Our dealers keep asking for a scrubber-dryer that drives itself: a battery machine that scrubs hard floors and leaves them dry in one pass, in shops, schools and warehouses, with nobody walking behind it. Cleaners fill it, empty it and start it. Plan on 400 a year. The dealers do the servicing, so ordinary tools must be enough for that, and cleaners must be able to change brushes and squeegee blades with no tools at all. Dealers already stock 24 V chargers and 38 mm bore suction and drain hose, so use those.

It should cover 1,600 m² an hour at full speed, with at least 17 kg on the brushes, and pick its water up in turns down to 0.6 m radius. It carries 72 L of clean water and 45 L of dirty, and someone must be able to open the dirty tank to wash it out. I want four hours of scrubbing on a charge. It has to go through a 950 mm doorway, turn right round in a 1.5 m aisle, and stay under 1.35 m high so that people can see over it. Keep it under 170 kg empty, for the vans' tail lifts.

It must climb a 7 degree ramp with both tanks full. When it's only travelling, I want the cleaning gear 30 mm clear of the floor. It works around the public, so it must stop within half a metre from full speed on a wet floor, and if it touches someone it must stop without relying on the computer. IEC 63327 is the standard to design towards. If it dies in a corridor, one person has to be able to push it away. Expect water and alkaline detergent everywhere below the tanks, and regular knocks against walls and shelving.

---

## What the loads come to

Empty, the machine is budgeted at 150 kg. With 117 kg of water it is 267 kg, or 2,620 N.

- **Ramp:** 2,620 × sin 7° + 2% rolling drag = 371 N at the wheels.
- **Stop:** with 0.1 s lost to reaction, 0.4 m remains. That is 1.25 m/s², or 334 N.
- **Coverage:** at 1 m/s, a 520 mm path gives 1,870 m²/h.

## Turning round in a 1.5 m aisle

| Choice | Alternative | Why it loses |
|---|---|---|
| Two driven rear wheels, free front caster | One driven, steered front wheel | It carries about 970 N, so the ramp needs friction of 0.38; the rear pair needs 0.23 |
| Two 258 mm discs side by side | One 520 mm disc | Only 450 mm lies between the caster's sweep and the wheel motors |
| Tank wall as the body | Separate tank inside a shell | A second 6 mm wall and a 5 mm gap round 2.4 m × 0.8 m take about 21 L |

The robot steers by the speed difference of its wheels and turns about the middle of their axle. The bumper's farthest point is 680 mm from there, so the turning circle is 1.36 m. The friction figures assume a centre of gravity about 200 mm ahead of the axle, an estimate. The caster then carries 99 kg of its 150 kg rating on the level; its load when braking down the ramp must still be worked out.

## Two tanks in one body

The clean tank is the dark outer body. It straddles a tunnel for battery, fan and pump, and has a nest on top for the recovery tank. The fill pipe ends at the 72 L level, 757 mm up. Once its mouth is covered, the trapped air stops further filling.

That level puts 5 kPa on the foot of each flat flank, or 8 kPa with the fill pipe full to its brim, so eight welded tubes tie each flank to the inner wall. Covers screw into closed bosses, so no cover screw has to hold back water.

The fan works at 0.18 bar, which lifts water 1.8 m. The return bend is 1.1 m up. The same vacuum pulls about 3.5 kN on a recovery tank side, hence five hoop grooves and three floor ribs.

## Keeping brushes and blades on an uneven floor

Deck and squeegee each hang on four 150 mm parallel links and lift 38 mm. A rigid lift would press with whatever force the actuator gave. Here the actuator's pin runs in a slot, so each tool floats once it is down. The deck can sink 31 mm below level floor.

The deck weighs 14.5 kg. A spring pulling 90 N on an 88 mm horn adds 90 × 88 / 150 = 53 N, making about 20 kg. Raising takes (142 × 150 + 137 × 88) / 54 = 620 N of the actuator's 750 N. Its screw is self-locking, so a parked deck stays up.

At 98 N per brush, friction 0.3 and 105 mm mean radius, each brush needs 3.1 N m. The gearmotors give 4.5.

The squeegee is 813 mm wide. In a 0.6 m turn the discs sweep from 0.44 to 0.93 m from the turning centre, and the rear blade from 0.29 to 1.03 m with the bar centred, or 0.19 to 1.00 m at full swing. The bar swings 25° each way against springs and tilts 2.5°. Rollers at its ends meet walls first.

## Wheels that overhang the frame

The ramp needs 371 × 0.1025 / 2 = 19 N m per wheel. Each 30:1 gearmotor is rated at 26 N m, with a peak of 65.

If the whole weight fell on the two drive wheels, each would carry 1,310 N, 56.5 mm outside the side plate. The outer 6005 bearing would see 1,310 × 47.5 / 28 = 2.2 kN, well inside its static rating of about 6 kN. The moment is 74 N m. A 200 mm wide strip of the 4.76 mm plate alone would let the wheel lean 1.6°. A 20 × 50 mm cross bar therefore joins the plates, at about 10 MPa beside its tapped holes.

## Stopping without the computer

A safety relay watches stop button, key, bumper, drop sensors and brake-release switch. It opens the contactor and the wheel driver's safe torque off, and the spring-set brakes close. A rear lever opens both brakes for pushing.

Wheel and brush motors, fan and pump at full rating draw about 1,330 W, or 55 A, behind an 80 A fuse.

## Materials and processes at 400 a year

| Pieces | Material | Process | What it asks of the shape |
|---|---|---|---|
| Body, recovery tank | HDPE | Rotational moulding | 6 mm walls, 2° draft on cored faces |
| Shell, lid, side panels, console | ABS | Vacuum forming | Flared recesses, trimmed edges |
| Frame, links, levers | S235 | Laser, brake, weld, powder coat | Tabs locate plates; pivots reamed after welding |
| Deck, skirt holders, rocker | Stainless 304 | Laser, brake | Flat blanks, plain bends |
| Squeegee bar | A356 | Sand casting | Drafted channel, milled blade seats |
| Bearing housings | 6061-T6 | Turning | All seats in one chucking |
| Shafts, pins | Stainless 303 | Turning | Round bar |
| Bushes | Acetal | Turning | Run wet without grease |
| Blades, skirts | Natural rubber | Cut from sheet | Constant 3 mm |
| Rollers, wheel caps | PP | Injection moulding | Even walls |

Blow moulding would also make the tanks, but its tooling suits far larger runs.

Bought in are gearmotors, actuators, fan, pump, battery, brush discs, casters, sensors, drivers and safety relay.

## Hoses, assembly and service

The 38 mm suction hose sags in the tunnel and rises to its grommet at 25°, which gives it slack for the squeegee's drop and swing. The left brush feed loops aft for the same reason.

The frame is welded and coated first. Deck and squeegee arm are pinned in from below, then the drives go on. Fan and water units follow, and the body is lowered over them. Recovery tank, electronics, battery and covers come next, brushes and squeegee bar last.

Magnets hold the brush discs. Knurled screws hold the blades, and two knobs hold the bar. The battery slides out forwards once the bumper, the front shell and the drop sensors' bracket are off.

## Check against the brief

| Target | Verdict |
|---|---|
| 1,600 m²/h | Met: 1,870 at rated wheel speed |
| 17 kg on brushes | Met on level floor: about 20 kg |
| Dry turns at 0.6 m | Width met; pick-up to be tested |
| 72 L and 45 L | Set by fill pipe and float switch; to be measured |
| Dirty tank opens | Met: 250 × 178 mm mouth |
| Four hours | To be tested. 2,880 Wh allows a mean of 720 W; fan and brushes at full rating take 700 W before driving, and pump, valve and electronics about 100 W, so fan, brushes and wheels together must average under 620 W |
| 950 mm doorway | Met: 840 mm over the rollers |
| 1.5 m aisle | To be checked with the deeper bumper: 1.36 m now, and 70 mm more depth would fill the aisle |
| Under 1.35 m high | Met: about 1.21 m |
| Under 170 kg | Met on the 150 kg budget; to be weighed |
| 7° ramp, full | Torque met; wet grip to be tested |
| 30 mm clearance | Missed at worst: 38 mm with the squeegee level, but 20 mm at a blade's end if the raised bar tilts to its stop. Centring springs must hold it within 0.5° (38 − 407 × sin 0.5° = 34 mm, which leaves 4 mm for play in the pivots), yet let the blades follow the floor |
| Stop in 0.5 m | To be tested; grip decides |
| Stop on contact | Missed. In front the safety relay stops it, but even from 0.15 m/s that uses up all the bumper's rubber. The squeegee's ends reach 125 mm past the bumper on each side and have no contact switch. Each roller needs a switched mount that trips the safety relay before the bar swings away, with a plug that parts when the bar comes off; knocks against walls and shelving will then stop it too |
| IEC 63327 | Not met yet: the contact stop must be mended before testing |
| Pushed by one person | To be tested with deck and squeegee down, as their lifts can't rise without power; brakes release by hand |
| Tool-free brushes and blades | Met |
| Ordinary tools for service | Met: the squeegee's swing pin has a socket for a 12 mm hexagon key in its head, where a plain round head with two holes would need a pin spanner |
| Water, detergent, knocks | To be tested; the steel frame is uncoated in its reamed pivots and threads, which must be waxed. Alkali attacks aluminium, so hubs, housings, carrier and squeegee bar need a soak test. Wheel gearmotors and actuators must be ordered with a sealing class |
| 24 V, 38 mm hose | Met, if the chargers have a setting for lithium iron phosphate |

Weak spots still to settle:

- Dirty water reaches 45 L before 72 L is used, so a full load needs a stop to drain. Can the buyer's cleaners attend to that?
- At the foot of a 7° ramp the raised rear blade just touches: 327 mm behind the axle drops about 40 mm. Must the 30 mm hold there too? That would take 70 mm of lift, and a taller frame.
- From 0.25 m/s, 0.1 s of reaction and braking at 1.25 m/s² take 50 mm. The bumper has 24 mm of rubber ahead of its rail, and its face stands only 16 mm ahead of the shell's nose, so near people the computer holds it to 0.15 m/s. Even that takes 24 mm, which uses up all the rubber and lets the nose strike 8 mm before the stop, so the edge must be deeper, by an amount a crush test has to show. A safety-rated scanner and speed monitor must enforce the limit through the safety relay, not the computer; the lidar's slot is too low for such a scanner and must grow.
- The discs stand 4 mm apart, and the bristles must splay over that strip.
- Polyethylene creeps. How far the tank walls bow needs a long test.

The model that follows has none of the changes asked for above, and must not be released without them.

design.py (build123d, millimetres) builds the pieces and their assembly, and ends with product, the parts list, where each made piece names the folder of its shop programs. Its other words: bodies: what moves as one, the first standing still; joins: how the copies of a body hold; joints: a tree, each at 0 in the pose drawn; stops: copies that meet at the end of a range; loops: pins that close a linkage; couples: gears, screws, belts and cables; rolls: how it runs on the floor; springs: their two ends; cables: drawn only; order: each copy with the way it comes from, and how far; show: about six seconds of the product at work; along: threaded on before the wire is fixed; carries: the load of its use; yearly: how many are made in a year; spec: the ratings, loads, sizes and flows of such a product; drives: what moves each axis; tools: tool points with their payload; unit: two parts of one bought reducer or screw. Part 1 of 5:

FILE: design.py
"""Autonomous floor scrubber-dryer. It drives toward -y; the origin lies on the floor under the middle of the drive axle."""

import math
from functools import cache

from build123d import *


# Stock sheet
PLATE, THICK, MEDIUM, THIN, STRAP, FINE, RUBBER = 9.53, 4.76, 3.04, 1.9, 1.52, 0.91, 3
BEND_R = {THICK: 6, MEDIUM: 3.2, THIN: 2, FINE: 1}

# Skin: the outside of the white covers. Rows: height at SKIN_Y, rise toward the rear, nose y, shoulder y, half width, tail y, corner width, fullness of the front
SKIN_Y, TAIL_Y = -200, 165
SKIN = [
    (100, 0, -636, -435, 258, 140, 70, 2.6), (160, 0, -650, -445, 266, 148, 72, 2.55), (250, 0, -660, -452, 274, 158, 73, 2.45),
    (330, 0, -661, -452, 278, TAIL_Y, 73, 2.45), (450, 0, -647, -430, 276, TAIL_Y, 71, 2.55), (620, 0, -619, -385, 273, TAIL_Y, 68, 2.75),
    (800, 0, -585, -330, 270, TAIL_Y, 65, 3), (950, 0, -555, -280, 267, TAIL_Y, 62, 3.1), (1030, 0.03, -533, -255, 266, TAIL_Y, 61, 3.1),
    (1085, 0.07, -508, -235, 263, TAIL_Y, 58, 3.1), (1122, 0.11, -480, -225, 256, 163, 55, 3), (1148, 0.135, -442, -210, 238, 158, 55, 2.9),
    (1166, 0.13, -385, -190, 196, 140, 55, 2.7), (1181, 0.095, -295, -160, 120, 85, 50, 2.4), (1188, 0.075, -185, -120, 45, -30, 25, 2.2)]
COVER, COVER_GAP = 3, 0.5
UNDER = COVER + COVER_GAP  # the dark body lies this far under the skin
WAIST_Z, WAIST_X, SIDE_LEAN = 330, 278, 0.985  # the body's widest line, and the lean of its flat sides in degrees

# Body, which is the clean-water tank
BODY_EDGE, BODY_WALL, SEAT_Z, TOE_Z, TOE_Y, BROW_LEAN, KNEE_Z = 10, 6, 248, 150, -544, 11.3, 440
DRAFT = 2  # on all that the mould's cores form
TUNNEL_X, TUNNEL_Z = 203, 540  # room for battery, fan and pump, at the height of the seat
POCKET_X, POCKET_Y, POCKET_CORNER, GUTTER_Z, LEDGE_Z, DECK_Z = 200, (-378, 0), 58, 580, 595, 1060  # nest of the recovery tank, at the height of the deck
SHAFT_X, SHAFT_Y, KERB = 126, (-276, -118), 20  # opening for the recovery tank's pipes; the kerb round it carries that tank, and keeps spills in the gutter
SCUPPER_AT, SCUPPER, SCUPPER_HOSE, SCUPPER_HOLE = (-150, -58), (25, 2, 70), 31, 40  # drains the gutter to the floor: diameter, wall and length
BACK_Y = TAIL_Y - UNDER
WELL_X, DAM_Y, DAM_Z, DECK_FALL = 210, (24, 62), 1160, (-100, 3)  # wet deck under the lid, the dam behind it, and from where and how steeply it rises to the brow
HANDLE_D, HANDLE_WALL, HANDLE_LENGTH, HANDLE_Y, HANDLE_Z, HANDLE_SCREW_X = 32, 2, 492, 112, 1167, 230
SADDLE, PLUG_LENGTH = (28, 20, 5), 28  # length, width and height under the tube
STEP_Z = HANDLE_Z - HANDLE_D / 2 - SADDLE[2]
SLEEVE_D, SLEEVE_BORE, SLEEVE_LENGTH, SLEEVE_GRIP, SLEEVE_Y, SLEEVE_Z = 16, 8.2, 72.5, 60, (-240, -82), (270, 296)
LEAD_SLEEVE, STAY_Y = (-300, 420), (-150, 0)  # one tube lets the side sensor's lead through the tank, two more stay its walls against the water
STAY_WALL, STAY_LENGTH, STAY_ENDS = 2, 80, (273.5, 264)  # where those and the light strip's tube end outside
HIGH_STAY_Y, HIGH_STAY_Z = (-300, -80), (500, 725)  # two higher rows tie each flat side to the tunnel's wall and to the nest's, flush behind the side panel
INSERT_D, INSERT_RIM, SOCKET_DEPTH = {5: 8, 6: 9}, 1, 12  # the recovery tank's inserts sit in moulded blind sockets
BLIND_D, BLIND_BORE, BLIND_LENGTH = {5: 14, 6: 15}, 13, 17  # the body's inserts and the light strips' studs sit in closed bosses that are welded in, so that none of them holds back water
FLANGED_D, BLIND_FLANGE = 20, (12.5, 30)  # the larger ones in its flat walls carry the plates and the console
TIGHT, STRETCH = 0.09, 1  # how far a hard and a rubber part are larger than their seats
BASIN, FILL_Y = (52, 96, 1040), 44  # half width, rear end and floor of the basin round the filler, which drains into the nest
FILL_D, FILL_WALL, FILL_Z = 50, 3, (757, 1075)  # the fill pipe dips to the level of 72 L; the air above is then shut in, and the tank takes no more
PORT_D, PORT_PITCH, PORT_THREAD, BOSS_D, BOSS_FLANGE = 20.96, 1.814, 12, 28, (34, 3)  # G1/2 ports in weld-in bosses
OUTLET_AT, SIGHT_AT, LEVEL_AT, TOE_PLUG_AT, FULL_AT, FULL_STEM = (120, 280), (60, 310), (10, 320), (231, -509), (-105, 80), 235  # the full switch trips at 72 L
PEG_AT, PEG_TURN, PEG = (259, 113, 920), 108, (22, 20)

# Front shell; it is formed and trimmed on a plane that leans back
SHELL_PLANE = Plane((0, -357, 1066), (1, 0, 0), Vector(0, -1, 0).rotate(Axis.X, -8.5))
SHELL_FOOT, SHELL_CORNER = -950, 4  # the recesses have the radii and draft that the sheet needs
SHELL_EDGE = [(258, -357, 1066), (261, -389, 971), (263, -433, 820), (263, -474, 673), (260, -514, 528), (257, -541, 433)]
SHELL_NOTCH = (259, -540, 404)
LAND_TILT, LAND_Z, LAND_X, LAND_Y, LAND_CUTTER = 9, -16, 274, (-60, -655), (50, 10)  # the cut that blunts each side edge, on a plane tilted from that one
SEAM = [(0, -450, 1108), (127, -450, 1102), (189, -443, 1091), (236, -408, 1077)]
SEAM_WIDTH, SEAM_SQUEEZE = 7, 2.5
SHELL_SCREWS = [(238, 245), (238, 508), (237, 763), (231, 1018)]
EYE_X, EYE_Y, EYE_Z, EYE_FLOOR, EYE_FLARE, EYE_HOLE = 117, -557, 803, 40, 42, 22.5
WINDOW_Y, WINDOW_Z, WINDOW = -618, 619, (104, 34)
LAMP_AT, LAMP_TURN, LAMP_D, LAMP_HOLE, LAMP_GRIP = (192, -621.1, 308), 31, 36, 22, 3.7
SLOT_X, SLOT_BACK, SLOT_Z, SLOT_SAG, SLOT_FALL, SLOT_RISE = 205, -578, (187, 247), 13, 9, 11
LIDAR_SCREW_X, LIDAR_SCREW_Z, LIDAR_LEAD_D, LIDAR_WINDOW = 37, 211, 20, (104, 45, 10)  # the lidar stays on the frame, and the shell comes off over it
DROP_X, DROP_Y, DROP_DIP, DROP_EAR = 115, -560, 32, (44, 24)  # the drop sensors look out through the slot's roof, at the floor 470 ahead of the caster
DROP_HOLE = (25, 43, 24)  # in that roof: diameter, distance along the beam, and how much steeper it is drilled

# Lid
LID_PLANE = Plane((0, -352, 1074), (1, 0, 0), Vector(0, 0, 1).rotate(Axis.X, 15))
LID_LENGTH = 420
LID_FRONT = [(0, -441, 1115), (127, -441, 1109), (187, -434, 1098), (232, -402, 1085)]
LID_SIDE = [(257, -352, 1074), (254, -306, 1108), (244, -251, 1135), (241, -93, 1161), (240, 56, 1183)]
LID_ARM_X, LID_ARM_WIDTH, LID_SEAT, LID_SEAT_SLOPE, LID_SCREW_PITCH, LID_OPEN = 120, 20, (8, 1193), 5.4, 40, 95
HEEL, HEEL_D, PINCH_Y, PINCH_THREAD = 60, 12, 25, 33  # the arm's heel meets the dam when the lid is open

# Side panels and light strips, seen from the side (y, z, corner radius)
PANEL = [(60, 321, 22), (-458, 317, 26), (-256, 1042, 55), (14, 1089, 25), (64, 1052, 30)]
PANEL_CROWN = [(290, (-490, -330, -130, 95), (5, 11, 12, 9)), (480, (-440, -290, -110, 95), (5, 20, 23, 15)), (750, (-365, -230, -80, 95), (5, 18, 23, 16)),
               (950, (-310, -190, -60, 95), (5, 13, 17, 13)), (1120, (-265, -160, -40, 95), (5, 7, 8, 7))]
PANEL_SCREWS = [(-421, 354), (-125, 354), (-55, 1046), (-238, 990)]
PANEL_SEAT = INSERT_RIM - COVER_GAP + COVER
SIDE_SENSOR_AT, SIDE_SENSOR_HOLE = (-330, 687), 13
LIGHT_LINE, LIGHT_WIDTH = [(-514, 410), (-482, 525, 900), (-394, 820, 900), (-300, 1085, 130), (36, 1146)], 17
LIGHT_STUDS, LIGHT_LEAD = (0.02, 0.26, 0.5, 0.76, 0.97), 0.09  # along the strip

# Frame: two side plates under a folded top plate, and a nose plate that carries caster and bumper
FRAME_X, FRAME_FRONT, FRAME_BACK, TOP_X, WING_X, TAB_WIDTH, TAB_PLAY = 194, -500, BACK_Y + INSERT_RIM, 201, 255, 44, 0.25
FLANK_X, TOP_Z = FRAME_X + THICK, SEAT_Z - MEDIUM
NOSE_Z, NOSE_BACK, POST_X, POST_Z, APRON_Z = 120, -476, 62, 236, 216
KEEL_Z = NOSE_Z + THICK
CROSS_BAR, CROSS_AT, CROSS_PITCH, CROSS_THREAD = (20, 50), (-85, 136), 26, 20
BUMPER_Y, BUMPER_ARCS, BUMPER_Z, BUMPER_WIDTH, BUMPER_SEAM = -649, [(900, 7), (180, 70), (250, 5)], (116, 148), 28, 2.5
RAIL, RAIL_FOOT, BUMPER_LEAD = (4, 146), (16, 3), (100, 136)  # the rail behind the rubber: thickness and top; its foot: width and thickness
HARNESS_X, HARNESS_Z, HARNESS_HOLE, FRONT_SCREW_Y, DROP_SCREW_X = 88, 212, 40, -481, 40
CASTER_Y, CASTER_D, CASTER_WIDTH, CASTER_TRAIL, CASTER_PITCH = -568, 90, 32, 30, (80, 60)

# Wheel drives; heights along the axle count from the side plate's outer face
WHEEL_D, TYRE_Z, RIM_D, RIM_BORE, CAP_D = 205, (26, 87), 170, 155.8, 190
AXLE_Z = WHEEL_D / 2
# The bearings' seats are k6 and K7, held by the lathe's offsets; drawn at the nominal size
BEARING, BEARING_Z, RING_D, SEAL = (25, 47, 12), (3, 31), 32, (35, 44, 7)  # 6005
HOUSING_FLANGE, HOUSING_D, HOUSING_END, HOUSING_SPIGOT, HOUSING_PCD = (88, 9), 57, 51, 54, 68
SPIGOT_DEPTH, END_FLOAT = 4, 0.5  # the housing's spigot ends inside the side plate, and the reducer's short of the bearings, so that the screws clamp the plate at any thickness
SHAFT_ENDS, SHAFT_SLIP, SHAFT_THREAD, HUB_END = (-42, 74), 24.97, 20, 75
KEY, KEYSEAT, KEY_DEPTH, KEY_Z = (8, 7, 28), 7.97, 4, (-23, 58.5)  # keys to DIN 6885, seats P9
SHOULDER_Z = BEARING_Z[1] + BEARING[2]
MOTOR_D, MOTOR_Z, WHEEL_RATIO = 80, (-80, -142, -170, -188), 30  # ends of reducer, motor, brake and encoder

# Lifts: deck and squeegee each hang on four trailing links, and stand raised
RAISED, LINK, LINK_WIDTH, LINK_TILT = 38, 150, 24, 7.3
DECK_PIVOT, DECK_SPAN, SQUEEGEE_PIVOT, SQUEEGEE_SPAN = (-440, 140), 55, (-20, 172), 38
PIN_D, PIN_PLAY, SIDE_PLAY, BUSH_D, BUSH_FLANGE, BUSH_LENGTH, CLIP = 10, 0.3, 0.5, 14, (20, 4), 8.9, (8, 16, 1)  # clips to DIN 6799
LINK_X = FRAME_X - SIDE_PLAY - BUSH_FLANGE[1] - THICK
EAR_X = LINK_X - BUSH_FLANGE[1] - SIDE_PLAY - THICK
PIVOT_GRIP, CLEVIS = THICK + BUSH_LENGTH + 2 * SIDE_PLAY, 20
TORQUE_TUBE, TORQUE_AT, LEVER, LEVER_WIDTH, LEVER_HEAD = (25, 4), 40, 54, 26, 20  # deck and squeegee can drop 69, which lets them follow a ramp of 1 in 12
DECK_SLOT, SQUEEGEE_SLOT = (17, 0), (20, 12)  # lost motion in each lever, and its tilt
RETRACTED, STROKE, SQUEEGEE_ACTUATOR_TILT = 150, 25, 7.5  # raised, both stand at an end switch
DECK_SPRING_R, DECK_SPRING, HOOK_EYE = 88, (20, 2.5, 110), (5, 14)  # diameter, wire and free length: at the floor it pulls 90 N with its wound-in tension, which add 5.5 kg to the deck's own 14.5

# Brush deck
BRUSH_X, BRUSH_Y, BRUSH_D, BRUSH_TOP, PLATE_Z = 131, -315, 258, 83, 102
HUB_D, HUB_BORE, HUB_PILOT, HUB_Z, HUB_PCD, GEARBOX_PCD, FEED_R = 90, 15, 39.8, (-8, 8, 16), 68, 62, 59
MAGNET, DOWEL, HUB_KEY, EAR_FOOT, TENON = (15, 5), (8, 16), (5, 2.3), 100, 16
SIDE_SKIRT, FRONT_SKIRT, SKIRT_TOP, HOLDER_FOOT = ((283, -436), (257, -216)), ((168, -478), (259, -393)), 97, 62
SIDE_SKIRT_LENGTH, FRONT_SKIRT_LENGTH = math.dist(*SIDE_SKIRT), math.dist(*FRONT_SKIRT)
HOLDER_TAB, HOLDER_TOP, HOLDER_SCREW_Z, STRAP_Z, SKIRT_SCREW_Z, SKIRT_SCREW_END = (55, 175), 148, 126, (60, 89), 76, 22

# Squeegee; each blade's seat is an arc, by the y of its crown and its radius
BAR_X, BAR_Z, BAR_WALL, BAR_ROOF, BAR_LIP = 402, (52, 88), 6, 10, 5
BLADE_TOP, SUCTION_BORE = BAR_Z[1] - BAR_LIP - 0.3, 28
FRONT_SEAT, REAR_SEAT, BLADE_X, BLADE_SCREW_Z = (282, 850), (324, 775), 406.5, 66
FRONT_SCREW_X, REAR_SCREW_X, NOTCH_X = (-228, -76, 76, 228), (-375, -125, 125, 375), (-260, -160, -50, 50, 160, 260)
ROLLER_AT, ROLLER_D, ROLLER_HEIGHT, ROLLER_AXLE = (370, 210), 100, 30, (12, 23.6)
SWING_Y, SWING, TILT, KNOB_AT = 115, 25, 2.5, (213, 275)  # the bar swings, short of the wheels, and tilts with the floor
CARRIER_BAR, PITCH_SCREW_Y, PITCH_SLOT, STOP_LEG = (60, 20), 18, 4, (62, 105)  # slots in the ears pitch the blades 3 degrees each way; front and foot of the ears' legs
PITCH_THREAD, ANCHOR_THREAD = 16, 10
ROCKER_X, ROCKER_Y, ROCKER_TOP, TILT_Z, SWING_X, SWING_Z = 180, (170, 240), 129, 117, 45, 133
ROCKER_Z, ROCKER_MIDDLE = BAR_Z[1] + PLATE, sum(ROCKER_Y) / 2
GUIDE, GUIDE_Z = (32, 14, 13), RAISED + 3  # the casters that carry the squeegee: diameter, width and trail; they let the blades lie over by 3
GUIDE_X, GUIDE_TOP, GUIDE_STEM = 130, 85, 35  # two nuts on each stem raise them by up to 8 as the blades wear
SWING_PIN_D, SWING_HEAD, SWING_BUSH_D, SWING_FLANGE, SWING_KEY = 20, 8, 26, (56, 2), (12, 6)  # the key's socket: width across flats and depth
SWING_PLAY = 0.7  # end play of the swing plate on its pin: the plate's thickness and the turned lengths scatter by 0.5
CARRIER_Z = SWING_Z + PLATE + SWING_FLANGE[1] + SWING_PLAY
SPRING_ENDS, SPRING, ANCHOR_EYE = (140, (14, 170)), (16, 1.8, 88), 14  # x on the carrier, place on the swing plate; diameter, wire and free length
PIPE_D, PIPE_WALL, HOSE_D, SPIGOT_LENGTH, CUFF_LENGTH, CLAMP_WIDTH = 38, 3, 44, 40, 32, 9  # for hoses of 38 bore
SPIGOT_Y = (FRONT_SEAT[0] + REAR_SEAT[0]) / 2

# Recovery tank, in the body's pocket
TANK_PLAY, TANK_TOP, TANK_WALL, TANK_EDGE = 4, 1115, 6, 13
HOOP_Z, HOOP, RIB_Y, RIB = (680, 768, 856, 944, 1032), (52, 20, 15), (-301, -203, -100), (19, 16, 130)  # grooves: width, floor and depth; ribs: radius, height, and where they end
MOUTH, MOUTH_Y, TANK_COVER, GASKET, GASKET_FITTED, COVER_KNOB_X = (250, 178), sum(POCKET_Y) / 2, (336, 306, 10), 5, 3.4, 151
STANDPIPE_X, STANDPIPE_Y, STANDPIPE_Z, DRAIN_LENGTH = 95, -152, (545, 1062), 56
DRAIN_AT, PROBE_AT, PROBE_STEM = (0, STANDPIPE_Y), (STANDPIPE_X, -252), 430  # the switch trips at 45 L, 25 under the level that lifts the ball
BASKET, GOOSENECK_R, FLOAT_D, FLOAT_Y, FLOAT_RISE, HOOD_RISE = (120, 172, 105), 30, 42, -62, 28, 24

# In the tunnel
BATTERY, BATTERY_Y, TERMINAL_X, DATA_X, CHARGE_X = (340, 244, 255), -347, 130, -106, -154  # it slides out to the front
BATTERY_FOOT, BATTERY_PIN = (120, 36, 22, 4), (138, 26, 10)  # two feet in front: x, width, length and thickness; two pins behind: x, height and diameter
BATTERY_TOP = SEAT_Z + THIN + BATTERY[2]
FAN_D, FAN_HEIGHT, FAN_FEET, FAN_TURN, MOUNT, MOUNT_STUD = 136, 187, 164, 90, (15, 15), 10
WATER_X, WATER_Y, WATER_HOLE, FEED_D = 100, {"strainer": 78, "pump": -22, "valve": -110, "hole": -186}, 50, 13
WATER_FEET = {"strainer": ((-32, 32), (0,)), "pump": ((-124, -45), (-38, 38)), "valve": ((-26, 26), (0,))}
FEED_SLACK = ([(8, 0, -40), (14, 74, -60)], 144), ([(-8, 0, -80)], 115)  # each feed hose's corners under its grommet, and its straight run to the nozzle; the left one loops aft, so that both follow the deck's whole drop
BOWL, COCK_D, COCK_KNOB = (40, 55), 14, 32  # the strainer's bowl hangs under the top plate, and its cock is turned from behind
CONNECTOR_Z, FUNNEL = (495, 585), (54, 20)  # the rubber connector on the fan, and the mouth and depth of its funnel

# Electronics on the body's front wall: x, height up the plate, width, length and depth of each unit
BAY_Z, BAY, BAY_SCREWS, SHELF = 608, (370, 415), ((-172, 172), (20, 395)), (110, 88)
BAY_WING, BAY_ROOF = 48, 50  # how far its wings reach down, and its roof forward
UNITS = {"fuse": (-115, 70, 84, 40, 30), "contactor": (0, 85, 56, 56, 44), "converter": (115, 75, 74, 56, 30),
         "wheel driver": (-100, 190, 140, 100, 36), "cleaning driver": (100, 190, 140, 100, 36), "computer": (-85, 330, 140, 104, 46),
         "safety relay": (112, 22, 70, 44, 22), "left hub": (123, -27, 96, 28, 18), "right hub": (-123, -27, 96, 28, 18)}
PLUG, PLUGS = (12, 12, 6), {  # the sockets on each unit, from its middle
    "fuse": {"in": (-28, 0), "branch": (0, -10), "out": (28, 0)}, "contactor": {"in": (-18, -18), "coil": (0, 18), "wheel": (-18, 18), "cleaning": (18, -18), "mirror": (18, 18)},
    "converter": {"in": (-26, -18), "minus": (-10, -18), "enable": (26, -18), "computer": (-26, 18), "board": (-10, 18)},
    "wheel driver": {"off": (-32, -42), "battery": (-16, -42), "right": (18, -42), "left": (34, -42), "plus": (58, -22), "minus": (58, 42), "link": (42, 42), "bus": (26, 42)},
    "cleaning driver": {"plus": (-58, -22), "minus": (-26, -42), "right": (-42, -42), "left": (-10, -42), "lifts": (6, -42), "fan": (22, -42), "water": (38, -42), "return": (-58, 42), "link": (-42, 42)},
    "computer": {"screen": (14, -44), "lidar": (30, -44), "camera": (46, -44), "supply": (62, -44), "board": (62, 20)},
    "safety relay": {name: (16 * (k % 4) - 24, 11 - 22 * (k // 4)) for k, name in enumerate(("mirror", "off", "board", "console", "right drop", "release", "left drop", "edge"))},
    **{f"{hand} hub": {name: (side * (13.5 * k - 40.5), 0) for k, name in enumerate(("full", "level", "side", "lamp", "strip", "eye", "board"))} for hand, side in (("left", 1), ("right", -1))}}
HEADERS = {"supply": (-38, -32), "coil": (-24, -32), "safety": (-9, -32), "right": (10, -32), "left": (32, -32), "bus": (-36, 32), "computer": (-18, 32)}  # on the control board
BOARD_AT, BOARD, BOARD_PITCH, STANDOFF = (95, 335), (110, 80, 1.6), (100, 70), 12
CAMERA, LIDAR, BRACKET_X, BRACKET_Z, BRACKET_DEPTH = (112, 40, 26), (56, 36), 45, (190, 232), 63
EYE_BARREL = 14

# Rear
CONSOLE_Z, CONSOLE, CONSOLE_TUB, CONSOLE_SLOPE, CONSOLE_SCREWS = 925, (376, 244), (336, 204, 68), 15, ((-177, 177), (-100, 100))
SCREEN_X, SCREEN, VESA, SWITCH_AT, SWITCH_D = -42, (200, 140, 16), 75, (108, 34), 22
HOSE_Z = STANDPIPE_Z[0] - 3 * HOSE_D - 2  # where the two large hoses leave the tunnel
HOSE_RISE = 25  # the suction hose sags in the tunnel and rises to its grommet at this angle, so that it follows the squeegee's whole drop and swing
REAR_X, REAR_TOP, PANEL_SCREW_X, PANEL_SCREW_Z, CONSOLE_WAY_D, CHARGE_D = 212, 590, 170, (228, 572), 25, 32
REAR_WAYS = {"suction": (29, HOSE_Z), "drain": (-62, HOSE_Z), "console": (140, 500), "charge": (-140, 350), "sight": (125, SIGHT_AT[1]), "cock": (WATER_X, OUTLET_AT[1]), "release": (140, 400)}
REAR_HOLES = {"suction": 58, "drain": 58, "console": CONSOLE_WAY_D, "charge": CHARGE_D + 0.5, "sight": 22, "cock": COCK_KNOB + 4, "release": 13}
RELEASE_SCREWS, RELEASE_PIVOT, RELEASE_WAY, RELEASE_HOLE = (-22, 22), (24, 16), (140, 49), 14  # the lever that opens both brakes, and its cable's way down
HANGER_SCREWS, HANGER_Y, CUFF_X, CUFF_D = ((-170, 170), (136,)), (120, 206), -194, 50  # the drain hose ends 60 above the dirty water's highest level
SIGHT_X = 186  # a clear hose shows the level in the clean tank
SIGHT_BENDS, SIGHT_UPRIGHT_Z = (196, 227), 600  # y of its two bends behind the rear panel, where it crosses under the brake release lever, and the height from which it rises plumb


# ---------------------------------------------------------------- sketches and features

def sin(degrees):
    return math.sin(math.radians(degrees))


def cos(degrees):
    return math.cos(math.radians(degrees))


def tan(degrees):
    return math.tan(math.radians(degrees))


def rounded(points, closed=True):
    """Lines through (x, y) or (x, y, corner radius)."""
    spots, ends, edges = [Vector(*p[:2]) for p in points], [], []
    for k, (p, here) in enumerate(zip(points, spots)):
        if len(p) < 3 or not p[2]:
            ends.append((here, None, here))
            continue
        u, v = (spots[k - 1] - here).normalized(), (spots[(k + 1) % len(spots)] - here).normalized()
        half = u.get_angle(v) / 2
        ends.append((here + u * (p[2] / tan(half)), here + (u + v).normalized() * (p[2] / sin(half) - p[2]), here + v * (p[2] / tan(half))))
    for k, (first, middle, last) in enumerate(ends):
        if middle is not None:
            edges.append(Edge.make_three_point_arc(first, middle, last))
        following = ends[(k + 1) % len(ends)][0]
        if (closed or k < len(ends) - 1) and (following - last).length > 1e-6:
            edges.append(Edge.make_line(last, following))
    return Wire(edges)


def outline(points, grow=0):
    wire = rounded(points)
    return Face(wire.offset_2d(grow) if grow else wire)


def oblong(x0, x1, y0, y1, radius=0):
    return [(x0, y0, radius), (x1, y0, radius), (x1, y1, radius), (x0, y1, radius)]


def mirrored(half):
    """A half outline at +x, closed by its mirror image."""
    return [*half, *((-p[0], *p[1:]) for p in reversed(half) if p[0])]


def ribbon(points, width):
    """A strip of even width along a middle line with bends."""
    sides = []
    for side in (1, -1):
        spots, row = [Vector(*p[:2]) for p in points], []
        ways = [(b - a).normalized() for a, b in zip(spots, spots[1:])]
        for p, here, u, v in zip(points, spots, [ways[0], *ways], [*ways, ways[-1]]):
            across = (u + v).normalized().rotate(Axis.Z, 90) * (side * width / 2 / cos(u.get_angle(v) / 2))
            row.append(((here + across).X, (here + across).Y, p[2] - side * math.copysign(width / 2, u.cross(v).Z) if len(p) > 2 else 0))
        sides += row[::side]
    return outline(sides)


def disc(d, x=0, y=0):
    return Face(Wire.make_circle(d / 2, Plane((x, y, 0))))


def slab(plane, shape, start, end, mode=Mode.ADD):
    """Extrudes a sketch, or an outline's points, from start to end along the plane's normal."""
    face = outline(shape) if isinstance(shape, list) else shape
    return extrude(face.moved(plane.offset(start).location), end - start, dir=plane.z_dir, mode=mode)


def spun(profile, place=Location(), mode=Mode.ADD):
    """Revolves (radius, height) about the place's z axis."""
    return revolve(outline(profile).moved(place * Plane.XZ.location), Axis(place.position, Plane(place).z_dir), mode=mode)


def at(point, way=(0, 0, 1)):
    return Plane(point, z_dir=way).location


def holes(d, places, depth, above=0):
    """Round holes that go down from each place."""
    add([Solid.make_cylinder(d / 2, depth + above, Plane(place).offset(-depth)) for place in places], mode=Mode.SUBTRACT)


def drilled(found):
    """Holes by diameter, depth and place, in a wall that may be curved."""
    add([Solid.make_cylinder(d / 2, depth + 3, Plane(place).offset(-depth)) for d, depth, place in found], mode=Mode.SUBTRACT)


def grid(xs, ys, z=0):
    return [Pos(x, y, z) for x in xs for y in ys]


def circle_of(count, diameter, z=0, start=0):
    return [Pos(diameter / 2 * cos(start + 360 * k / count), diameter / 2 * sin(start + 360 * k / count), z) for k in range(count)]


def rod(d, start, end, place=Location(), mode=Mode.ADD):
    return slab(Plane(place), disc(d), start, end, mode)


def hexagon(across, start, end, place=Location(), mode=Mode.ADD):
    return slab(Plane(place), [(across / 2 / cos(30) * cos(60 * k), across / 2 / cos(30) * sin(60 * k)) for k in range(6)], start, end, mode)


def centred(width, length, radius=0, x=0, y=0):
    return oblong(x - width / 2, x + width / 2, y - length / 2, y + length / 2, radius)


def stadium(length, width, x=0, y=0):
    return centred(length, width, min(length, width) / 2, x, y)


def spread(width, length, z=0):
    return grid((-width / 2, width / 2), (-length / 2, length / 2), z)


def across(side, x, y, z):
    """A place on the left (1) or right (-1) whose z axis points outward and whose y axis points up."""
    return Plane((side * x, y, z), (0, side, 0), (side, 0, 0)).location


def upright(start, end):
    """The wall that stands on a line of the plan: x runs along it, y up, and z to its right."""
    way = (Vector(*end) - Vector(*start)).normalized()
    return Plane((*start, 0), way, way.cross(Vector(0, 0, 1)))


def flange(start, end, t, leg, angle=90, z=0):
    """Bends a leg up, or down by a negative angle, from the edge of a sheet that lies on z, left of start to end.
    leg is its outside height, or its outline along the edge and out from the bend. Gives the plane of the leg's upper face."""
    edge, length, r = upright(start, end), math.dist(start, end), BEND_R[t]
    hinge = Axis(edge.from_local_coords((0, z + t + r if angle > 0 else z - r)), edge.x_dir * -math.copysign(1, angle))
    revolve(outline(oblong(0, length, z, z + t)).moved(edge.location), hinge, abs(angle))
    if not isinstance(leg, list):
        leg = [(0, 0), (length, 0), (length, leg - t - r), (0, leg - t - r)]
    plane = Plane((*start, z + t), edge.x_dir, (0, 0, -1)).location
    turned = Plane(Pos(hinge.position) * Location((0, 0, 0), tuple(hinge.direction), abs(angle)) * Pos(-hinge.position) * plane)
    slab(turned, leg, 0, t)
    return turned


def lip(length, height, radius=4):
    """A leg with round corners."""
    return [(0, 0), (length, 0), (length, height, radius), (0, height, radius)]


def seen(plane, point):
    spot = plane.to_local_coords(Vector(point))
    return Vector(spot.X, spot.Y)


# ---------------------------------------------------------------- skin

def even(rows, count=46):
    """Rows at even steps, on curves that pass through the given ones and never overshoot them."""
    steps = [math.hypot(b[0] - a[0], max(abs(b[2] - a[2]), abs(b[4] - a[4]))) for a, b in zip(rows, rows[1:])]
    rates = [[(v - u) / h for u, v in zip(a, b)] for a, b, h in zip(rows, rows[1:], steps)]
    slopes = [rates[0], *([2 * p * q / (p + q) if p * q > 0 else 0 for p, q in zip(a, b)] for a, b in zip(rates, rates[1:])), rates[-1]]
    out = []
    for i in range(count):
        s, k = i * sum(steps) / (count - 1), 0
        while k < len(steps) - 1 and s > steps[k]:
            s, k = s - steps[k], k + 1
        t, h = s / steps[k], steps[k]
        out.append([(1 + 2 * t) * (1 - t) ** 2 * a + t * (1 - t) ** 2 * h * p + t * t * (3 - 2 * t) * b + t * t * (t - 1) * h * q
                    for a, b, p, q in zip(rows[k], rows[k + 1], slopes[k], slopes[k + 1])])
    return out


def section(z, rise, nose, shoulder, half, tail, corner, full):
    """One section of the skin as six runs of points: front, side, corner, back, corner, side."""
    front = [(half * sin(t) * r, shoulder + (nose - shoulder) * cos(t) * r) for t in range(-90, 91, 9) for r in [(abs(sin(t)) ** full + abs(cos(t)) ** full) ** (-1 / full)]]
    hip = tail - 1.35 * corner
    side = [(half, shoulder + (hip - shoulder) * k / 3) for k in range(4)]
    bend = [(half - corner + corner * cos(t), hip + (tail - hip) * sin(t)) for t in range(0, 91, 18)]
    back = [((half - corner) * (1 - k), tail) for k in range(3)]
    runs = [front, side, bend, back, *([(-x, y) for x, y in reversed(run)] for run in (bend, side))]
    return [[Vector(x, y, z + rise * (y - SKIN_Y)) for x, y in run] for run in runs]


@cache
def skin(depth=0):
    """The solid whose outside lies depth under the skin."""
    rows = even(SKIN)
    net, wires = [section(*row) for row in rows], []
    for i, (row, runs) in enumerate(zip(rows, net)):
        below, above = net[max(i - 1, 0)], net[min(i + 1, len(net) - 1)]
        fore, across = Vector(0, 1, row[1]).normalized(), Vector(1, 0, 0)
        joints = [-fore, fore, fore, -across, -across, -fore, -fore]
        edges = []
        for j, run in enumerate(runs):
            ways = [joints[j], *(b - a for a, b in zip(run, run[2:])), joints[j + 1]]
            points = [p - way.cross(b - a).normalized() * depth for p, way, a, b in zip(run, ways, below[j], above[j])]
            if i in (0, len(net) - 1):
                points = [Vector(p.X, p.Y, row[0] + row[1] * (p.Y - SKIN_Y) - depth * bool(i)) for p in points]
            tangents = [joints[j] * (points[1] - points[0]).length, joints[j + 1] * (points[-1] - points[-2]).length]
            edges.append(Edge.make_spline(points, tangents, parameters=list(range(len(points))), scale=False))
        wires.append(Wire(edges))
    return Solid.make_loft(wires)


def side_plane(side):
    """The body's flat side; x runs along y on the left side (+x) and against it on the right."""
    return Plane((side * (WAIST_X - UNDER), 0, WAIST_Z), (0, side, 0), (side * cos(SIDE_LEAN), 0, sin(SIDE_LEAN)))


def on_side(side, y, z):
    return side_plane(side).location * Pos(side * y, z - WAIST_Z)


def on_brow(x, z):
    """A place on the body's front wall."""
    lean = BROW_LEAN * (z > KNEE_Z)
    return at((x, TOE_Y + (z - KNEE_Z) * tan(lean), z), (0, -cos(lean), sin(lean)))


# ---------------------------------------------------------------- body

def hooped(profile, x, ys, grow=0):
    """Runs a profile of (distance out, height) round the rectangle that reaches to x on each side and from ys[0] to ys[1], and fills the middle."""
    low, high = profile[0][1], profile[-1][1]
    whole = outline([(-x, low), *profile, (-x, high)], grow)
    face, half, middle = (whole & outline(oblong(0, 500, 0, 2000))).face(), (ys[1] - ys[0]) / 2, Pos(0, sum(ys) / 2)
    with BuildPart() as form:
        slab(Plane(middle), centred(2 * x, 2 * half), low - grow, high + grow)
        for turn, out, along in ((0, x, half), (90, half, x), (180, x, half), (270, half, x)):
            corner = middle * Rot(Z=turn) * Pos(out, along)
            slab(Plane(corner * Plane.XZ.location), face, 0, 2 * along)
            revolve(face.moved(corner * Plane.XZ.location), Axis(corner.position, (0, 0, 1)), 90)
    return form.part


def drafted(radius, level, z):
    """A point at the height z on a wall that widens upward, and has this radius at that level."""
    return radius + (z - level) * tan(DRAFT), z


def nest(profile, grow=0):
    """A profile run round the corners of the recovery tank's nest."""
    return hooped(profile, POCKET_X - POCKET_CORNER, (POCKET_Y[0] + POCKET_CORNER, POCKET_Y[1] - POCKET_CORNER), grow)


def tunnel_wall(z):
    return TUNNEL_X - (z - SEAT_Z) * tan(DRAFT)


def on_tunnel(side, y, z):
    return at((side * tunnel_wall(z), y, z), (-side * cos(DRAFT), 0, -sin(DRAFT)))


def well(grow):
    """The room under the lid and round the handle; grown by the wall it gives the tank's inside."""
    lean, (crest, fall) = (DAM_Z - DECK_Z) * tan(DRAFT), DECK_FALL
    floor = [(-700, DECK_Z + (crest + 700) * tan(fall), 20), (crest, DECK_Z, 200), (DAM_Y[0], DECK_Z, 10), (DAM_Y[0] + lean, DAM_Z, 16), (DAM_Y[1], DAM_Z, 16), (DAM_Y[1] + lean, DECK_Z, 12), (350, DECK_Z, 20)]
    with BuildPart() as room:
        slab(Plane.YZ, outline([*floor, (350, 1350, 20), (-700, 1350, 20)], grow), -300, 300)
        slab(Plane.XZ, mirrored([drafted(WELL_X + grow, DECK_Z, z) for z in (1000, 1400)]), -800, 800, Mode.INTERSECT)
        fillet([edge for k in (0, -1) for edge in room.faces().sort_by(Axis.X)[k].edges()], 8 + grow)
    return room.part


def pocket(grow):
    """The recovery tank's nest: a gutter round the kerb, and the shaft within it."""
    r, height, top = 25, LEDGE_Z - GUTTER_Z, 1400
    x, ys = SHAFT_X - r, (SHAFT_Y[0] + r, SHAFT_Y[1] - r)
    with BuildPart() as room:
        add(nest([(*drafted(POCKET_CORNER, DECK_Z, GUTTER_Z), BODY_EDGE), drafted(POCKET_CORNER, DECK_Z, top)], grow))
        add(hooped([(r + KERB + 2 * height, GUTTER_Z - height), (r + KERB, LEDGE_Z, BODY_EDGE)], x, ys, -grow), mode=Mode.SUBTRACT)
        fillet(room.faces().sort_by(Axis.Z)[0].inner_wires()[0].edges(), BODY_EDGE + grow)
        add(hooped([drafted(r, TUNNEL_Z, z) for z in (400, 700)], x, ys, grow))
    return room.part


def basin(grow):
    (x, rear, floor), r = BASIN, 30
    return hooped([(r, floor, BODY_EDGE), drafted(r, floor, 1400)], x - r, (POCKET_Y[1] - 2 * r, rear - r), grow)


def sharp(part):
    """The edges at which two faces meet at an angle."""
    owners = {}
    for face in part.faces():
        for edge in face.edges():
            owners.setdefault(edge, []).append(face)
    return [edge for edge, (a, *b) in owners.items() if b and a.normal_at(edge @ 0.5).get_angle(b[0].normal_at(edge @ 0.5)) > 5]


@cache
def body_form(wall=0):
    profile = [(300, SEAT_Z), (-250, SEAT_Z, 50), (-478, TOE_Z, 30), (TOE_Y, TOE_Z, 16), (TOE_Y, KNEE_Z, 150), (TOE_Y + (1300 - KNEE_Z) * tan(BROW_LEAN), 1300),
               (HANDLE_Y - 24, 1300), (HANDLE_Y - 24, STEP_Z, 8), (300, STEP_Z)]
    with BuildPart() as form:
        add(skin(UNDER + wall))
        slab(Plane.YZ, outline(profile, -wall), -400, 400, Mode.INTERSECT)
        slab(Plane.XZ, outline(mirrored([(tunnel_wall(z), z, 30) for z in (0, TUNNEL_Z)]), wall), -800, 800, Mode.SUBTRACT)
        for room in (well, pocket, basin):
            add(room(wall), mode=Mode.SUBTRACT)
        fillet(sharp(form.part), BODY_EDGE - wall)
    return form.part


def body_holes():
    """Diameter, depth and place of each hole that is drilled into the tank; each takes a piece that is welded in."""
    found = [(SLEEVE_D, length + 7, place) for places, length in ((SLEEVES, SLEEVE_LENGTH), (STAYS, STAY_LENGTH)) for place in raised(places, length + 7)]
    found += [(d, BLIND_BORE + 2, place) for d, seats in ((FLANGED_D, PLATE_SEATS), (BLIND_D[5], FLUSH_SEATS), (BLIND_D[6], HANDLE_SEATS)) for place in raised(seats, 2)]
    return [*found, (FILL_D, 12, Pos(0, FILL_Y, BASIN[2])), (SCUPPER[0], GUTTER_Z - TUNNEL_Z + 3, Pos(*SCUPPER_AT, GUTTER_Z)), *((BOSS_D, 8, place) for place in BOSSES[:-1])]


def make_body():
    with BuildPart() as body:
        add(body_form())
        add(body_form(BODY_WALL), mode=Mode.SUBTRACT)
        drilled(body_holes())
    return body.part


# ---------------------------------------------------------------- covers

def dish(place, floor, flare, height, grow, corner=0.8):
    """A round recess whose floor lies at the place; grown by the cover's wall it gives the back of the recess."""
    with BuildPart() as cup:
        edge = floor / 2 + grow * tan(45 - flare / 2)
        spun([(0, -grow), (edge, -grow, corner + grow), (edge + (height + grow) * tan(flare), height), (0, height)], place)
    return cup.part


def recess(form, cutters, wall, radius):
    """Sinks recesses into the sculpted face, and rounds their rims."""
    before = set(form.edges())
    add(cutters, mode=Mode.SUBTRACT)
    face = form.faces().filter_by(GeomType.BSPLINE).sort_by(SortBy.AREA)[-1]
    fillet([edge for wire in face.inner_wires() for edge in wire.edges() if edge not in before], radius - wall)


def lidar_slot(grow):
    """The slot tapers inward on all sides, for draft; its roof sags at the back, so that its mouth is level."""
    def frame(y):
        deep = SLOT_BACK - y
        x, low, high = SLOT_X + deep * tan(12) + grow / cos(12), SLOT_Z[0] - deep * tan(SLOT_FALL) - grow / cos(SLOT_FALL), SLOT_Z[1] + deep * tan(SLOT_RISE) + grow / cos(SLOT_RISE)
        roof = Edge.make_three_point_arc((x, high), (0, high - SLOT_SAG), (-x, high))
        face = Face(Wire([roof, *rounded([(-x, high), (-x, low), (x, low), (x, high)], closed=False).edges()]))
        return face.fillet_2d(2 * SHELL_CORNER + grow, face.vertices()).outer_wire().moved(Plane.XZ.offset(-y).location)
    with BuildPart() as slot:
        add(Solid.make_loft([frame(SLOT_BACK + grow), frame(-700)], ruled=True))
        fillet(slot.faces().sort_by(Axis.Y)[-1].edges(), SHELL_CORNER + grow)
    return slot.part


def shell_recesses(grow):
    seats = [dish(place * Pos(Z=INSERT_RIM + COVER), 16.5, 9, 60, grow, SHELL_CORNER) for place in SHELL_SEATS]
    return [*seats, *(dish(place, EYE_FLOOR, EYE_FLARE, 50, grow, SHELL_CORNER) for place in EYES), lidar_slot(grow)]


@cache
def shell_form(wall=0):
    """The front of the skin with its recesses; with the wall, the forming tool."""
    with BuildPart() as form:
        add(skin(wall))
        slab(SHELL_PLANE, oblong(-400, 400, SHELL_FOOT - 4 * wall, 300), -4 * wall, 400, Mode.INTERSECT)
        recess(form, shell_recesses(wall), wall, SHELL_CORNER + COVER)
    return form.part.moved(SHELL_PLANE.location.inverse())


def seam_line(lift=0):
    points = [seen(SHELL_PLANE, p) + Vector(0, lift) for p in (*SEAM, SHELL_EDGE[0])]
    return Edge.make_spline([*(Vector(-p.X, p.Y) for p in points[:0:-1]), *points])


def shell_outline():
    """The front shell as the router sees it."""
    edge, notch = [seen(SHELL_PLANE, p) for p in SHELL_EDGE], seen(SHELL_PLANE, SHELL_NOTCH)
    down = Edge.make_spline(edge)
    foot = rounded([(edge[-1].X, edge[-1].Y), (edge[-1].X - 0.5, notch.Y, 10), (WAIST_X - 6, notch.Y, 6), (WAIST_X + 14, notch.Y - 32), (WAIST_X + 14, SHELL_FOOT - 20), (0, SHELL_FOOT - 20)], closed=False)
    right = [down, *foot.edges()]
    return Face(Wire([seam_line(), *right, *(e.mirror(Plane.YZ) for e in right)]))


def windows():
    """For the camera, and for the lidar with its bracket."""
    return [outline(centred(*size, 0, seen(SHELL_PLANE, (0, y, z)).Y)) for size, y, z in (((*WINDOW, WINDOW[1] / 2), WINDOW_Y, WINDOW_Z), (LIDAR_WINDOW, SLOT_BACK, LIDAR_SCREW_Z))]


def shell_holes():
    """Diameter, depth and place, in the shell's own frame."""
    found = [*((5.5, 8, place * Pos(Z=INSERT_RIM + COVER)) for place in SHELL_SEATS), *((EYE_HOLE, 8, place) for place in EYES), *((LAMP_HOLE, 8, place) for place in LAMPS),
             *((DROP_HOLE[0], 24, place * Pos(Z=DROP_HOLE[1]) * Rot(X=180 + DROP_HOLE[2]) * Pos(Z=12)) for place in DROPS)]
    return [(d, depth, SHELL_PLANE.location.inverse() * place) for d, depth, place in found]


def make_front_shell():
    with BuildPart() as shell:
        add(shell_form())
        add(shell_form(COVER), mode=Mode.SUBTRACT)
        slab(Plane.XY, shell_outline(), -20, 400, Mode.INTERSECT)
        for window in windows():
            slab(Plane.XY, window, 50, 400, Mode.SUBTRACT)
        for side in SIDES:
            slab(Plane(Rot(X=-LAND_TILT)), stadium(LAND_CUTTER[0], LAND_Y[0] - LAND_Y[1] + LAND_CUTTER[0], side * LAND_X, sum(LAND_Y) / 2), LAND_Z - LAND_CUTTER[1], LAND_Z, Mode.SUBTRACT)
        drilled(shell_holes())
    return shell.part


def lid_outline():
    front, side = ([seen(LID_PLANE, p) for p in row] for row in ([*LID_FRONT, LID_SIDE[0]], LID_SIDE))
    brow = Edge.make_spline([*(Vector(-p.X, p.Y) for p in front[:0:-1]), *front])
    flank = rounded([(side[0].X, side[0].Y), (side[1].X, side[1].Y, 300), (side[2].X, side[2].Y, 150), (side[3].X, side[3].Y), (side[4].X, LID_LENGTH + 20), (0, LID_LENGTH + 20)], closed=False)
    return Face(Wire([brow, *flank.edges(), *(e.mirror(Plane.YZ) for e in flank.edges())]))


@cache
def lid_form(wall=0):
    with BuildPart() as form:
        add(skin(wall))
        slab(LID_PLANE, oblong(-400, 400, -300, LID_LENGTH + 4 * wall), -4 * wall, 300, Mode.INTERSECT)
        add([dish(place, 13, 52, 7, wall) for place in LID_SEATS], mode=Mode.SUBTRACT)
    return form.part.moved(LID_PLANE.location.inverse())


def lid_holes():
    return [(5.5, 6, LID_PLANE.location.inverse() * place) for place in LID_SEATS]


def make_lid():
    with BuildPart() as lid:
        add(lid_form())
        add(lid_form(COVER), mode=Mode.SUBTRACT)
        slab(Plane.XY, lid_outline(), -20, 300, Mode.INTERSECT)
        drilled(lid_holes())
    return lid.part


def make_lid_seal():
    """Sponge rubber bead on the front shell's top edge; the lid squeezes it by a quarter."""
    low, high = seam_line(), seam_line(2 * SEAM_WIDTH)
    with BuildPart() as seal:
        slab(SHELL_PLANE, Face(Wire([low, Edge.make_line(low @ 1, high @ 1), high, Edge.make_line(high @ 0, low @ 0)])), 2, 300)
        add(skin(0.1), mode=Mode.INTERSECT)
        add(skin(COVER), mode=Mode.SUBTRACT)
        slab(LID_PLANE, lid_outline().moved(Pos(Y=SEAM_SQUEEZE)), -30, 300, Mode.SUBTRACT)
    return seal.part


@cache
def panel_form(wall=0):
    """The left side panel's pillow, on the body's flat side; with the wall, the forming tool."""
    sections = []
    for z, ys, heights in PANEL_CROWN:
        crown = [Vector(y, z - WAIST_Z, h - wall) for y, h in zip(ys, heights)]
        feet = [Vector(p.X, p.Y, -20) for p in (crown[-1], crown[0])]
        sections.append(Wire([Edge.make_spline(crown), *(Edge.make_line(a, b) for a, b in zip([crown[-1], *feet], [*feet, crown[0]]))]))
    with BuildPart() as form:
        base = outline([(y, z - WAIST_Z, r) for y, z, r in PANEL], 8 * tan(20) - wall / cos(20))
        extrude(base.moved(Pos(Z=-8)), 36, dir=(0, 0, 1), taper=20)
        add(Solid.make_loft(sections), mode=Mode.INTERSECT)
        fillet(form.faces().sort_by(Axis.Z)[-1].edges(), 7 - wall)
        recess(form, [dish(Pos(y, z - WAIST_Z, PANEL_SEAT), 11.5, 22, 30, wall) for y, z in PANEL_SCREWS], wall, COVER + 2)
    return form.part


def panel_holes(side):
    return [*((5.5, 6, Pos(side * y, z - WAIST_Z, PANEL_SEAT)) for y, z in PANEL_SCREWS), (SIDE_SENSOR_HOLE, 10, Pos(side * SIDE_SENSOR_AT[0], SIDE_SENSOR_AT[1] - WAIST_Z, 14))]


@cache
def make_left_panel():
    """At +x, the robot's own left."""
    with BuildPart() as panel:
        add(panel_form())
        add(panel_form(COVER), mode=Mode.SUBTRACT)
        split(bisect_by=Plane.XY)
        drilled(panel_holes(1))
    return panel.part


def make_right_panel():
    with BuildPart() as panel:
        add(make_left_panel())
        mirror(about=Plane.YZ, mode=Mode.REPLACE)
    return panel.part


def on_light(t):
    return tuple(rounded(LIGHT_LINE, closed=False) @ t)[:2]


def light_studs(side):
    """The faces of their bosses, each sunk just so far that its edge stays under the sloping wall."""
    places = []
    for yz in map(on_light, LIGHT_STUDS):
        point, normal = max(skin(UNDER).find_intersection_points(Axis((0, *yz), (1, 0, 0))), key=lambda hit: hit[0].X)
        places.append(across(side, point.X - BLIND_D[5] / 2 * math.hypot(normal.Y, normal.Z) / abs(normal.X), *yz))
    return places

@cache
def make_left_light():
    """The studs on its back are pressed into blind bosses."""
    r, length = (INSERT_D[5] + STRETCH) / 2, BLIND_BORE - 2
    with BuildPart() as studs:
        for place in light_studs(1):
            spun([(0, 10), (r, 10), (r, 2 - length), (r - 1, -length), (0, -length)], place)
    with BuildPart() as strip:
        slab(Plane.YZ, ribbon(LIGHT_LINE, LIGHT_WIDTH), 220, 300)
        add(skin(UNDER - 0.1), mode=Mode.SUBTRACT)
        add(studs.part)
        add(skin(1), mode=Mode.INTERSECT)
    return strip.part


def make_right_light():
    with BuildPart() as strip:
        add(make_left_light())
        mirror(about=Plane.YZ, mode=Mode.REPLACE)
    return strip.part


def make_sleeve():
    """Welded through both walls of a leg of the tank, for a screw with its spacer tube."""
    r, bore = SLEEVE_D / 2, SLEEVE_BORE / 2
    with BuildPart() as sleeve:
        spun([(bore, 0), (r - 0.5, 0), (r, 0.5), (r, SLEEVE_LENGTH), (5.5, SLEEVE_LENGTH), (5.5, SLEEVE_GRIP), (bore, SLEEVE_GRIP)])
    return sleeve.part


@cache
def make_blind_boss(size, d=None):
    """A closed plug for an insert of this size. It is fused into the tank's wall with a hot tool, and the tank is then tested for leaks."""
    bore, r = INSERT_D[size] / 2, (d or BLIND_D[size]) / 2
    with BuildPart() as boss:
        spun([(bore, 0), (r, 0), (r, 0.5 - BLIND_LENGTH), (r - 0.5, -BLIND_LENGTH), (0, -BLIND_LENGTH), (0, -BLIND_BORE), (bore, -BLIND_BORE)])
    return boss.part


@cache
def make_flanged_boss():
    """Its flange is spun onto the wall, and lies level with the insert's rim."""
    with BuildPart() as boss:
        add(make_blind_boss(5, FLANGED_D))
        add(make_ring(*BLIND_FLANGE, INSERT_RIM))
    return boss.part


def make_stay_tube():
    """Welded in like a sleeve; its bore passes a lead with its M8 plug."""
    return make_ring(SLEEVE_D - 2 * STAY_WALL, SLEEVE_D, STAY_LENGTH)


def make_fill_pipe():
    return make_ring(FILL_D - 2 * FILL_WALL, FILL_D, FILL_Z[1] - FILL_Z[0])


def make_scupper():
    d, wall, length = SCUPPER
    return make_ring(d - 2 * wall, d, length)


def make_handle():
    with BuildPart() as handle:
        rod(HANDLE_D, -HANDLE_LENGTH / 2, HANDLE_LENGTH / 2, Plane.YZ.location)
        rod(HANDLE_D - 2 * HANDLE_WALL, -HANDLE_LENGTH / 2, HANDLE_LENGTH / 2, Plane.YZ.location, Mode.SUBTRACT)
        holes(6.6, handle_holes(), HANDLE_D)
    return handle.part


def handle_holes():
    return grid((HANDLE_SCREW_X, -HANDLE_SCREW_X), [0], HANDLE_D / 2)


def plug_blank():
    r = HANDLE_D / 2 - HANDLE_WALL - 0.15
    with BuildPart() as blank:
        spun([(0, 3), (HANDLE_D / 2, 3, 2.5), (HANDLE_D / 2, 0), (r, 0), (r, 1 - PLUG_LENGTH), (r - 1, -PLUG_LENGTH), (0, -PLUG_LENGTH)])
    return blank.part


def plug_hole():
    return at((0, HANDLE_D / 2, HANDLE_SCREW_X - HANDLE_LENGTH / 2), (0, 1, 0))


def make_handle_plug():
    """The handle's screw passes through it, and so cannot crush the tube."""
    with BuildPart() as plug:
        add(plug_blank())
        holes(6.6, [plug_hole()], HANDLE_D)
    return plug.part


def saddle_hole():
    return at((0, STEP_Z + INSERT_RIM - HANDLE_Z, SADDLE[1] / 2), (0, -1, 0))


def make_saddle():
    """About the handle's axis. It stands on the insert's rim, and with two feet on the body."""
    half, foot = SADDLE[0] / 2, STEP_Z - HANDLE_Z
    with BuildPart() as saddle:
        slab(Plane.XY, mirrored([(7.5, foot + INSERT_RIM), (7.5, foot), (half, foot), (half, -10.5)]), 0, SADDLE[1])
        rod(HANDLE_D, 0, SADDLE[1], mode=Mode.SUBTRACT)
        holes(6.6, [saddle_hole()], 8)
    return saddle.part


def lid_arm_screws():
    """The two seats of the lid, then the pinch screw's, about the handle's axis."""
    seat = at((LID_SEAT[0] - HANDLE_Y, LID_SEAT[1] - HANDLE_Z, LID_ARM_WIDTH / 2), (-sin(LID_SEAT_SLOPE), cos(LID_SEAT_SLOPE), 0))
    along = Vector(cos(LID_SEAT_SLOPE), sin(LID_SEAT_SLOPE)) * LID_SCREW_PITCH / 2
    return [Pos(-along) * seat, Pos(along) * seat, at((PINCH_Y, 12, LID_ARM_WIDTH / 2), (0, 1, 0))]


def make_lid_arm():
    """Hinge and friction stay in one: a slit eye that its screw draws tight on the handle."""
    front, rear, pinch = lid_arm_screws()
    x, y = front.position.X, front.position.Y
    gap = (HANDLE_Y - DAM_Y[1]) * cos(DRAFT) + (HANDLE_Z - DAM_Z) * sin(DRAFT) - HEEL_D / 2
    heel = LID_OPEN - math.degrees(math.asin(gap / HEEL)) + DRAFT
    tip, side = Vector(sin(heel), -cos(heel)) * HEEL, Vector(cos(heel), sin(heel)) * HEEL_D / 2
    with BuildPart() as arm:
        slab(Plane.XY, [(x - 12, y - 12 * tan(LID_SEAT_SLOPE), 3), (x - 12, y - 22, 5), (-40, 3, 20), (-22, -24, 24), (14, -27, 20), tuple(tip - side)[:2], tuple(tip + side)[:2], (35, -22, 10),
                        (35, 12, 2), (18, 12), (18, 26, 12), (x + 62, 26, 20), (x + 52, y + 52 * tan(LID_SEAT_SLOPE), 5)], 0, LID_ARM_WIDTH)
        rod(HEEL_D, 0, LID_ARM_WIDTH, Pos(tip))
        rod(HANDLE_D, 0, LID_ARM_WIDTH, mode=Mode.SUBTRACT)
        slab(Plane.XY, oblong(0, 40, -1.25, 1.25), 0, LID_ARM_WIDTH, Mode.SUBTRACT)
        holes(5, [front, rear], 28)
        holes(5.5, [pinch], 12)
        blind_threads(5, PINCH_THREAD, [pinch])
    return arm.part


def make_peg():
    r, length = PEG[0] / 2, PEG[1]
    with BuildPart() as peg:
        spun([(2.75, 0), (r - 0.5, 0), (r, 0.5), (r, length, 2), (4.75, length), (4.75, length - 7), (2.75, length - 7)])
    return peg.part


# ---------------------------------------------------------------- standard parts

HEADS = {4: (7, 3), 5: (8.5, 4), 6: (10, 5), 8: (13, 6), 10: (16, 8)}  # ISO 4762: head and key
BUTTONS = {3: (5.7, 1.65, 2), 4: (7.6, 2.2, 2.5), 5: (9.5, 2.75, 3), 6: (10.5, 3.3, 4), 8: (14, 4.4, 5)}  # ISO 7380: head, height and key
LOCK_NUTS = {5: (8, 4.7, 6.2), 6: (10, 5.2, 7), 8: (13, 6.8, 9.2)}  # ISO 7040: across flats, hexagon and height
WELD_NUT, BODY_NUT = (10, 4, 7), (10, 5)  # DIN 929 M5: across flats, height, and the hole for its pilot; DIN 928 M6: square and height
PITCH = {3: 0.5, 4: 0.7, 5: 0.8, 6: 1, 8: 1.25, 10: 1.5}


def shank(d, length):
    return [(d / 2, 0), (d / 2, 0.6 - length), (d / 2 - 0.6, -length), (0, -length)]


@cache
def make_cap_screw(d, length):
    head, key = HEADS[d]
    with BuildPart() as screw:
        spun([(0, d), (head * 0.45, d), (head / 2, 0.9 * d), (head / 2, 0), *shank(d, length)])
        hexagon(key, 0.45 * d, d, mode=Mode.SUBTRACT)
    return screw.part


@cache
def make_button_screw(d, length):
    head, height, key = BUTTONS[d]
    with BuildPart() as screw:
        spun([(0, height), (0.2 * head, height), (0.45 * head, 0.4 * height), (head / 2, 0.15 * height), (head / 2, 0), *shank(d, length)])
        hexagon(key, 0.35 * height, height, mode=Mode.SUBTRACT)
    return screw.part


@cache
def make_lock_nut(d):
    flats, body, height = LOCK_NUTS[d]
    with BuildPart() as nut:
        hexagon(flats, 0, body)
        rod(0.94 * flats, body, height)
        rod(d, 0, height, mode=Mode.SUBTRACT)
    return nut.part


@cache
def make_body_nut():
    square, height = BODY_NUT
    with BuildPart() as nut:
        slab(Plane.XY, centred(square, square, 1), 0, height)
        rod(6, 0, height, mode=Mode.SUBTRACT)
    return nut.part


@cache
def make_weld_nut():
    flats, height, pilot = WELD_NUT
    with BuildPart() as nut:
        hexagon(flats, 0, height)
        rod(pilot - 0.1, -0.7, 0)
        rod(5, -0.7, height, mode=Mode.SUBTRACT)
    return nut.part


@cache
def make_ring(bore, d, height):
    with BuildPart() as ring:
        rod(d, 0, height)
        rod(bore, 0, height, mode=Mode.SUBTRACT)
    return ring.part


@cache
def make_dowel(d, length, chamfer_size):
    with BuildPart() as dowel:
        rod(d, 0, length)
        chamfer(dowel.edges().filter_by(GeomType.CIRCLE), chamfer_size)
    return dowel.part


@cache
def make_hexagon_screw():
    """M8 x 20."""
    with BuildPart() as screw:
        hexagon(13, 0, 5.3)
        spun([(0, 0), *shank(8, 20)])
    return screw.part


@cache
def make_thin_nut():
    """M8."""
    with BuildPart() as nut:
        hexagon(13, 0, 4)
        rod(8, 0, 4, mode=Mode.SUBTRACT)
    return nut.part


def make_clip():
    groove, outside, t = CLIP
    with BuildPart() as clip:
        add(make_ring(groove, outside, t))
        slab(Plane.XY, oblong(0, outside, -3.4, 3.4), 0, t, Mode.SUBTRACT)
    return clip.part


@cache
def make_insert(size):
    """Brass insert with a rim, pressed hot into its boss or socket."""
    r = (INSERT_D[size] + TIGHT) / 2
    with BuildPart() as insert:
        spun([(size / 2, 0), (size + 1, 0), (size + 1, -INSERT_RIM), (r, -INSERT_RIM), (r, -12.5), (r - 0.5, -13), (0, -13), (0, -11.5), (size / 2, -11.5)])
    return insert.part


@cache
def make_grommet(hole, t):
    r = hole / 2
    with BuildPart() as grommet:
        spun([(r - 4, 2, 1), (r + 2, 2, 1), (r + 2, 0), (r, 0), (r, -t), (r + 1.5, -t), (r, -t - 2), (r - 4, -t - 2, 1)])
    return grommet.part


@cache
def make_knob(size, length, d):
    """Star knob with a stud."""
    with BuildPart() as knob:
        spun([(0, 0.62 * d), (d / 2, 0.62 * d, 3), (d / 2, 0.34 * d, 2), (size + 1, 0.28 * d, 2), (size + 1, 0), *shank(size, length)])
        holes(0.3 * d, circle_of(6, 1.1 * d, d), d)
    return knob.part


def make_thumb_screw():
    with BuildPart() as screw:
        spun([(0, 4), (9.5, 4), (10, 3.5), (10, 0.5), (9.5, 0), *shank(5, 10)])
    return screw.part


@cache
def make_barrel(head, height, d=SWITCH_D, length=28):
    """A sensor or lamp with a threaded barrel, for a hole in a panel."""
    with BuildPart() as barrel:
        spun([(0, height), (head / 2, height, 0.4 * height), (head / 2, 0), (d / 2, 0), (d / 2, 1 - length), (d / 2 - 1, -length), (3, -length), (3, -length - 4), (0, -length - 4)])
    return barrel.part


@cache
def make_ring_nut(d=SWITCH_D):
    with BuildPart() as nut:
        hexagon(d + 5, 0, 5)
        rod(d, 0, 5, mode=Mode.SUBTRACT)
    return nut.part


def barb(place, length=18):
    """A nipple for the feed hose."""
    spun([(3.5, 0), (4.6, 0), (4.6, length - 7), (5.3, length - 7), (4.4, length), (3.5, length)], place)
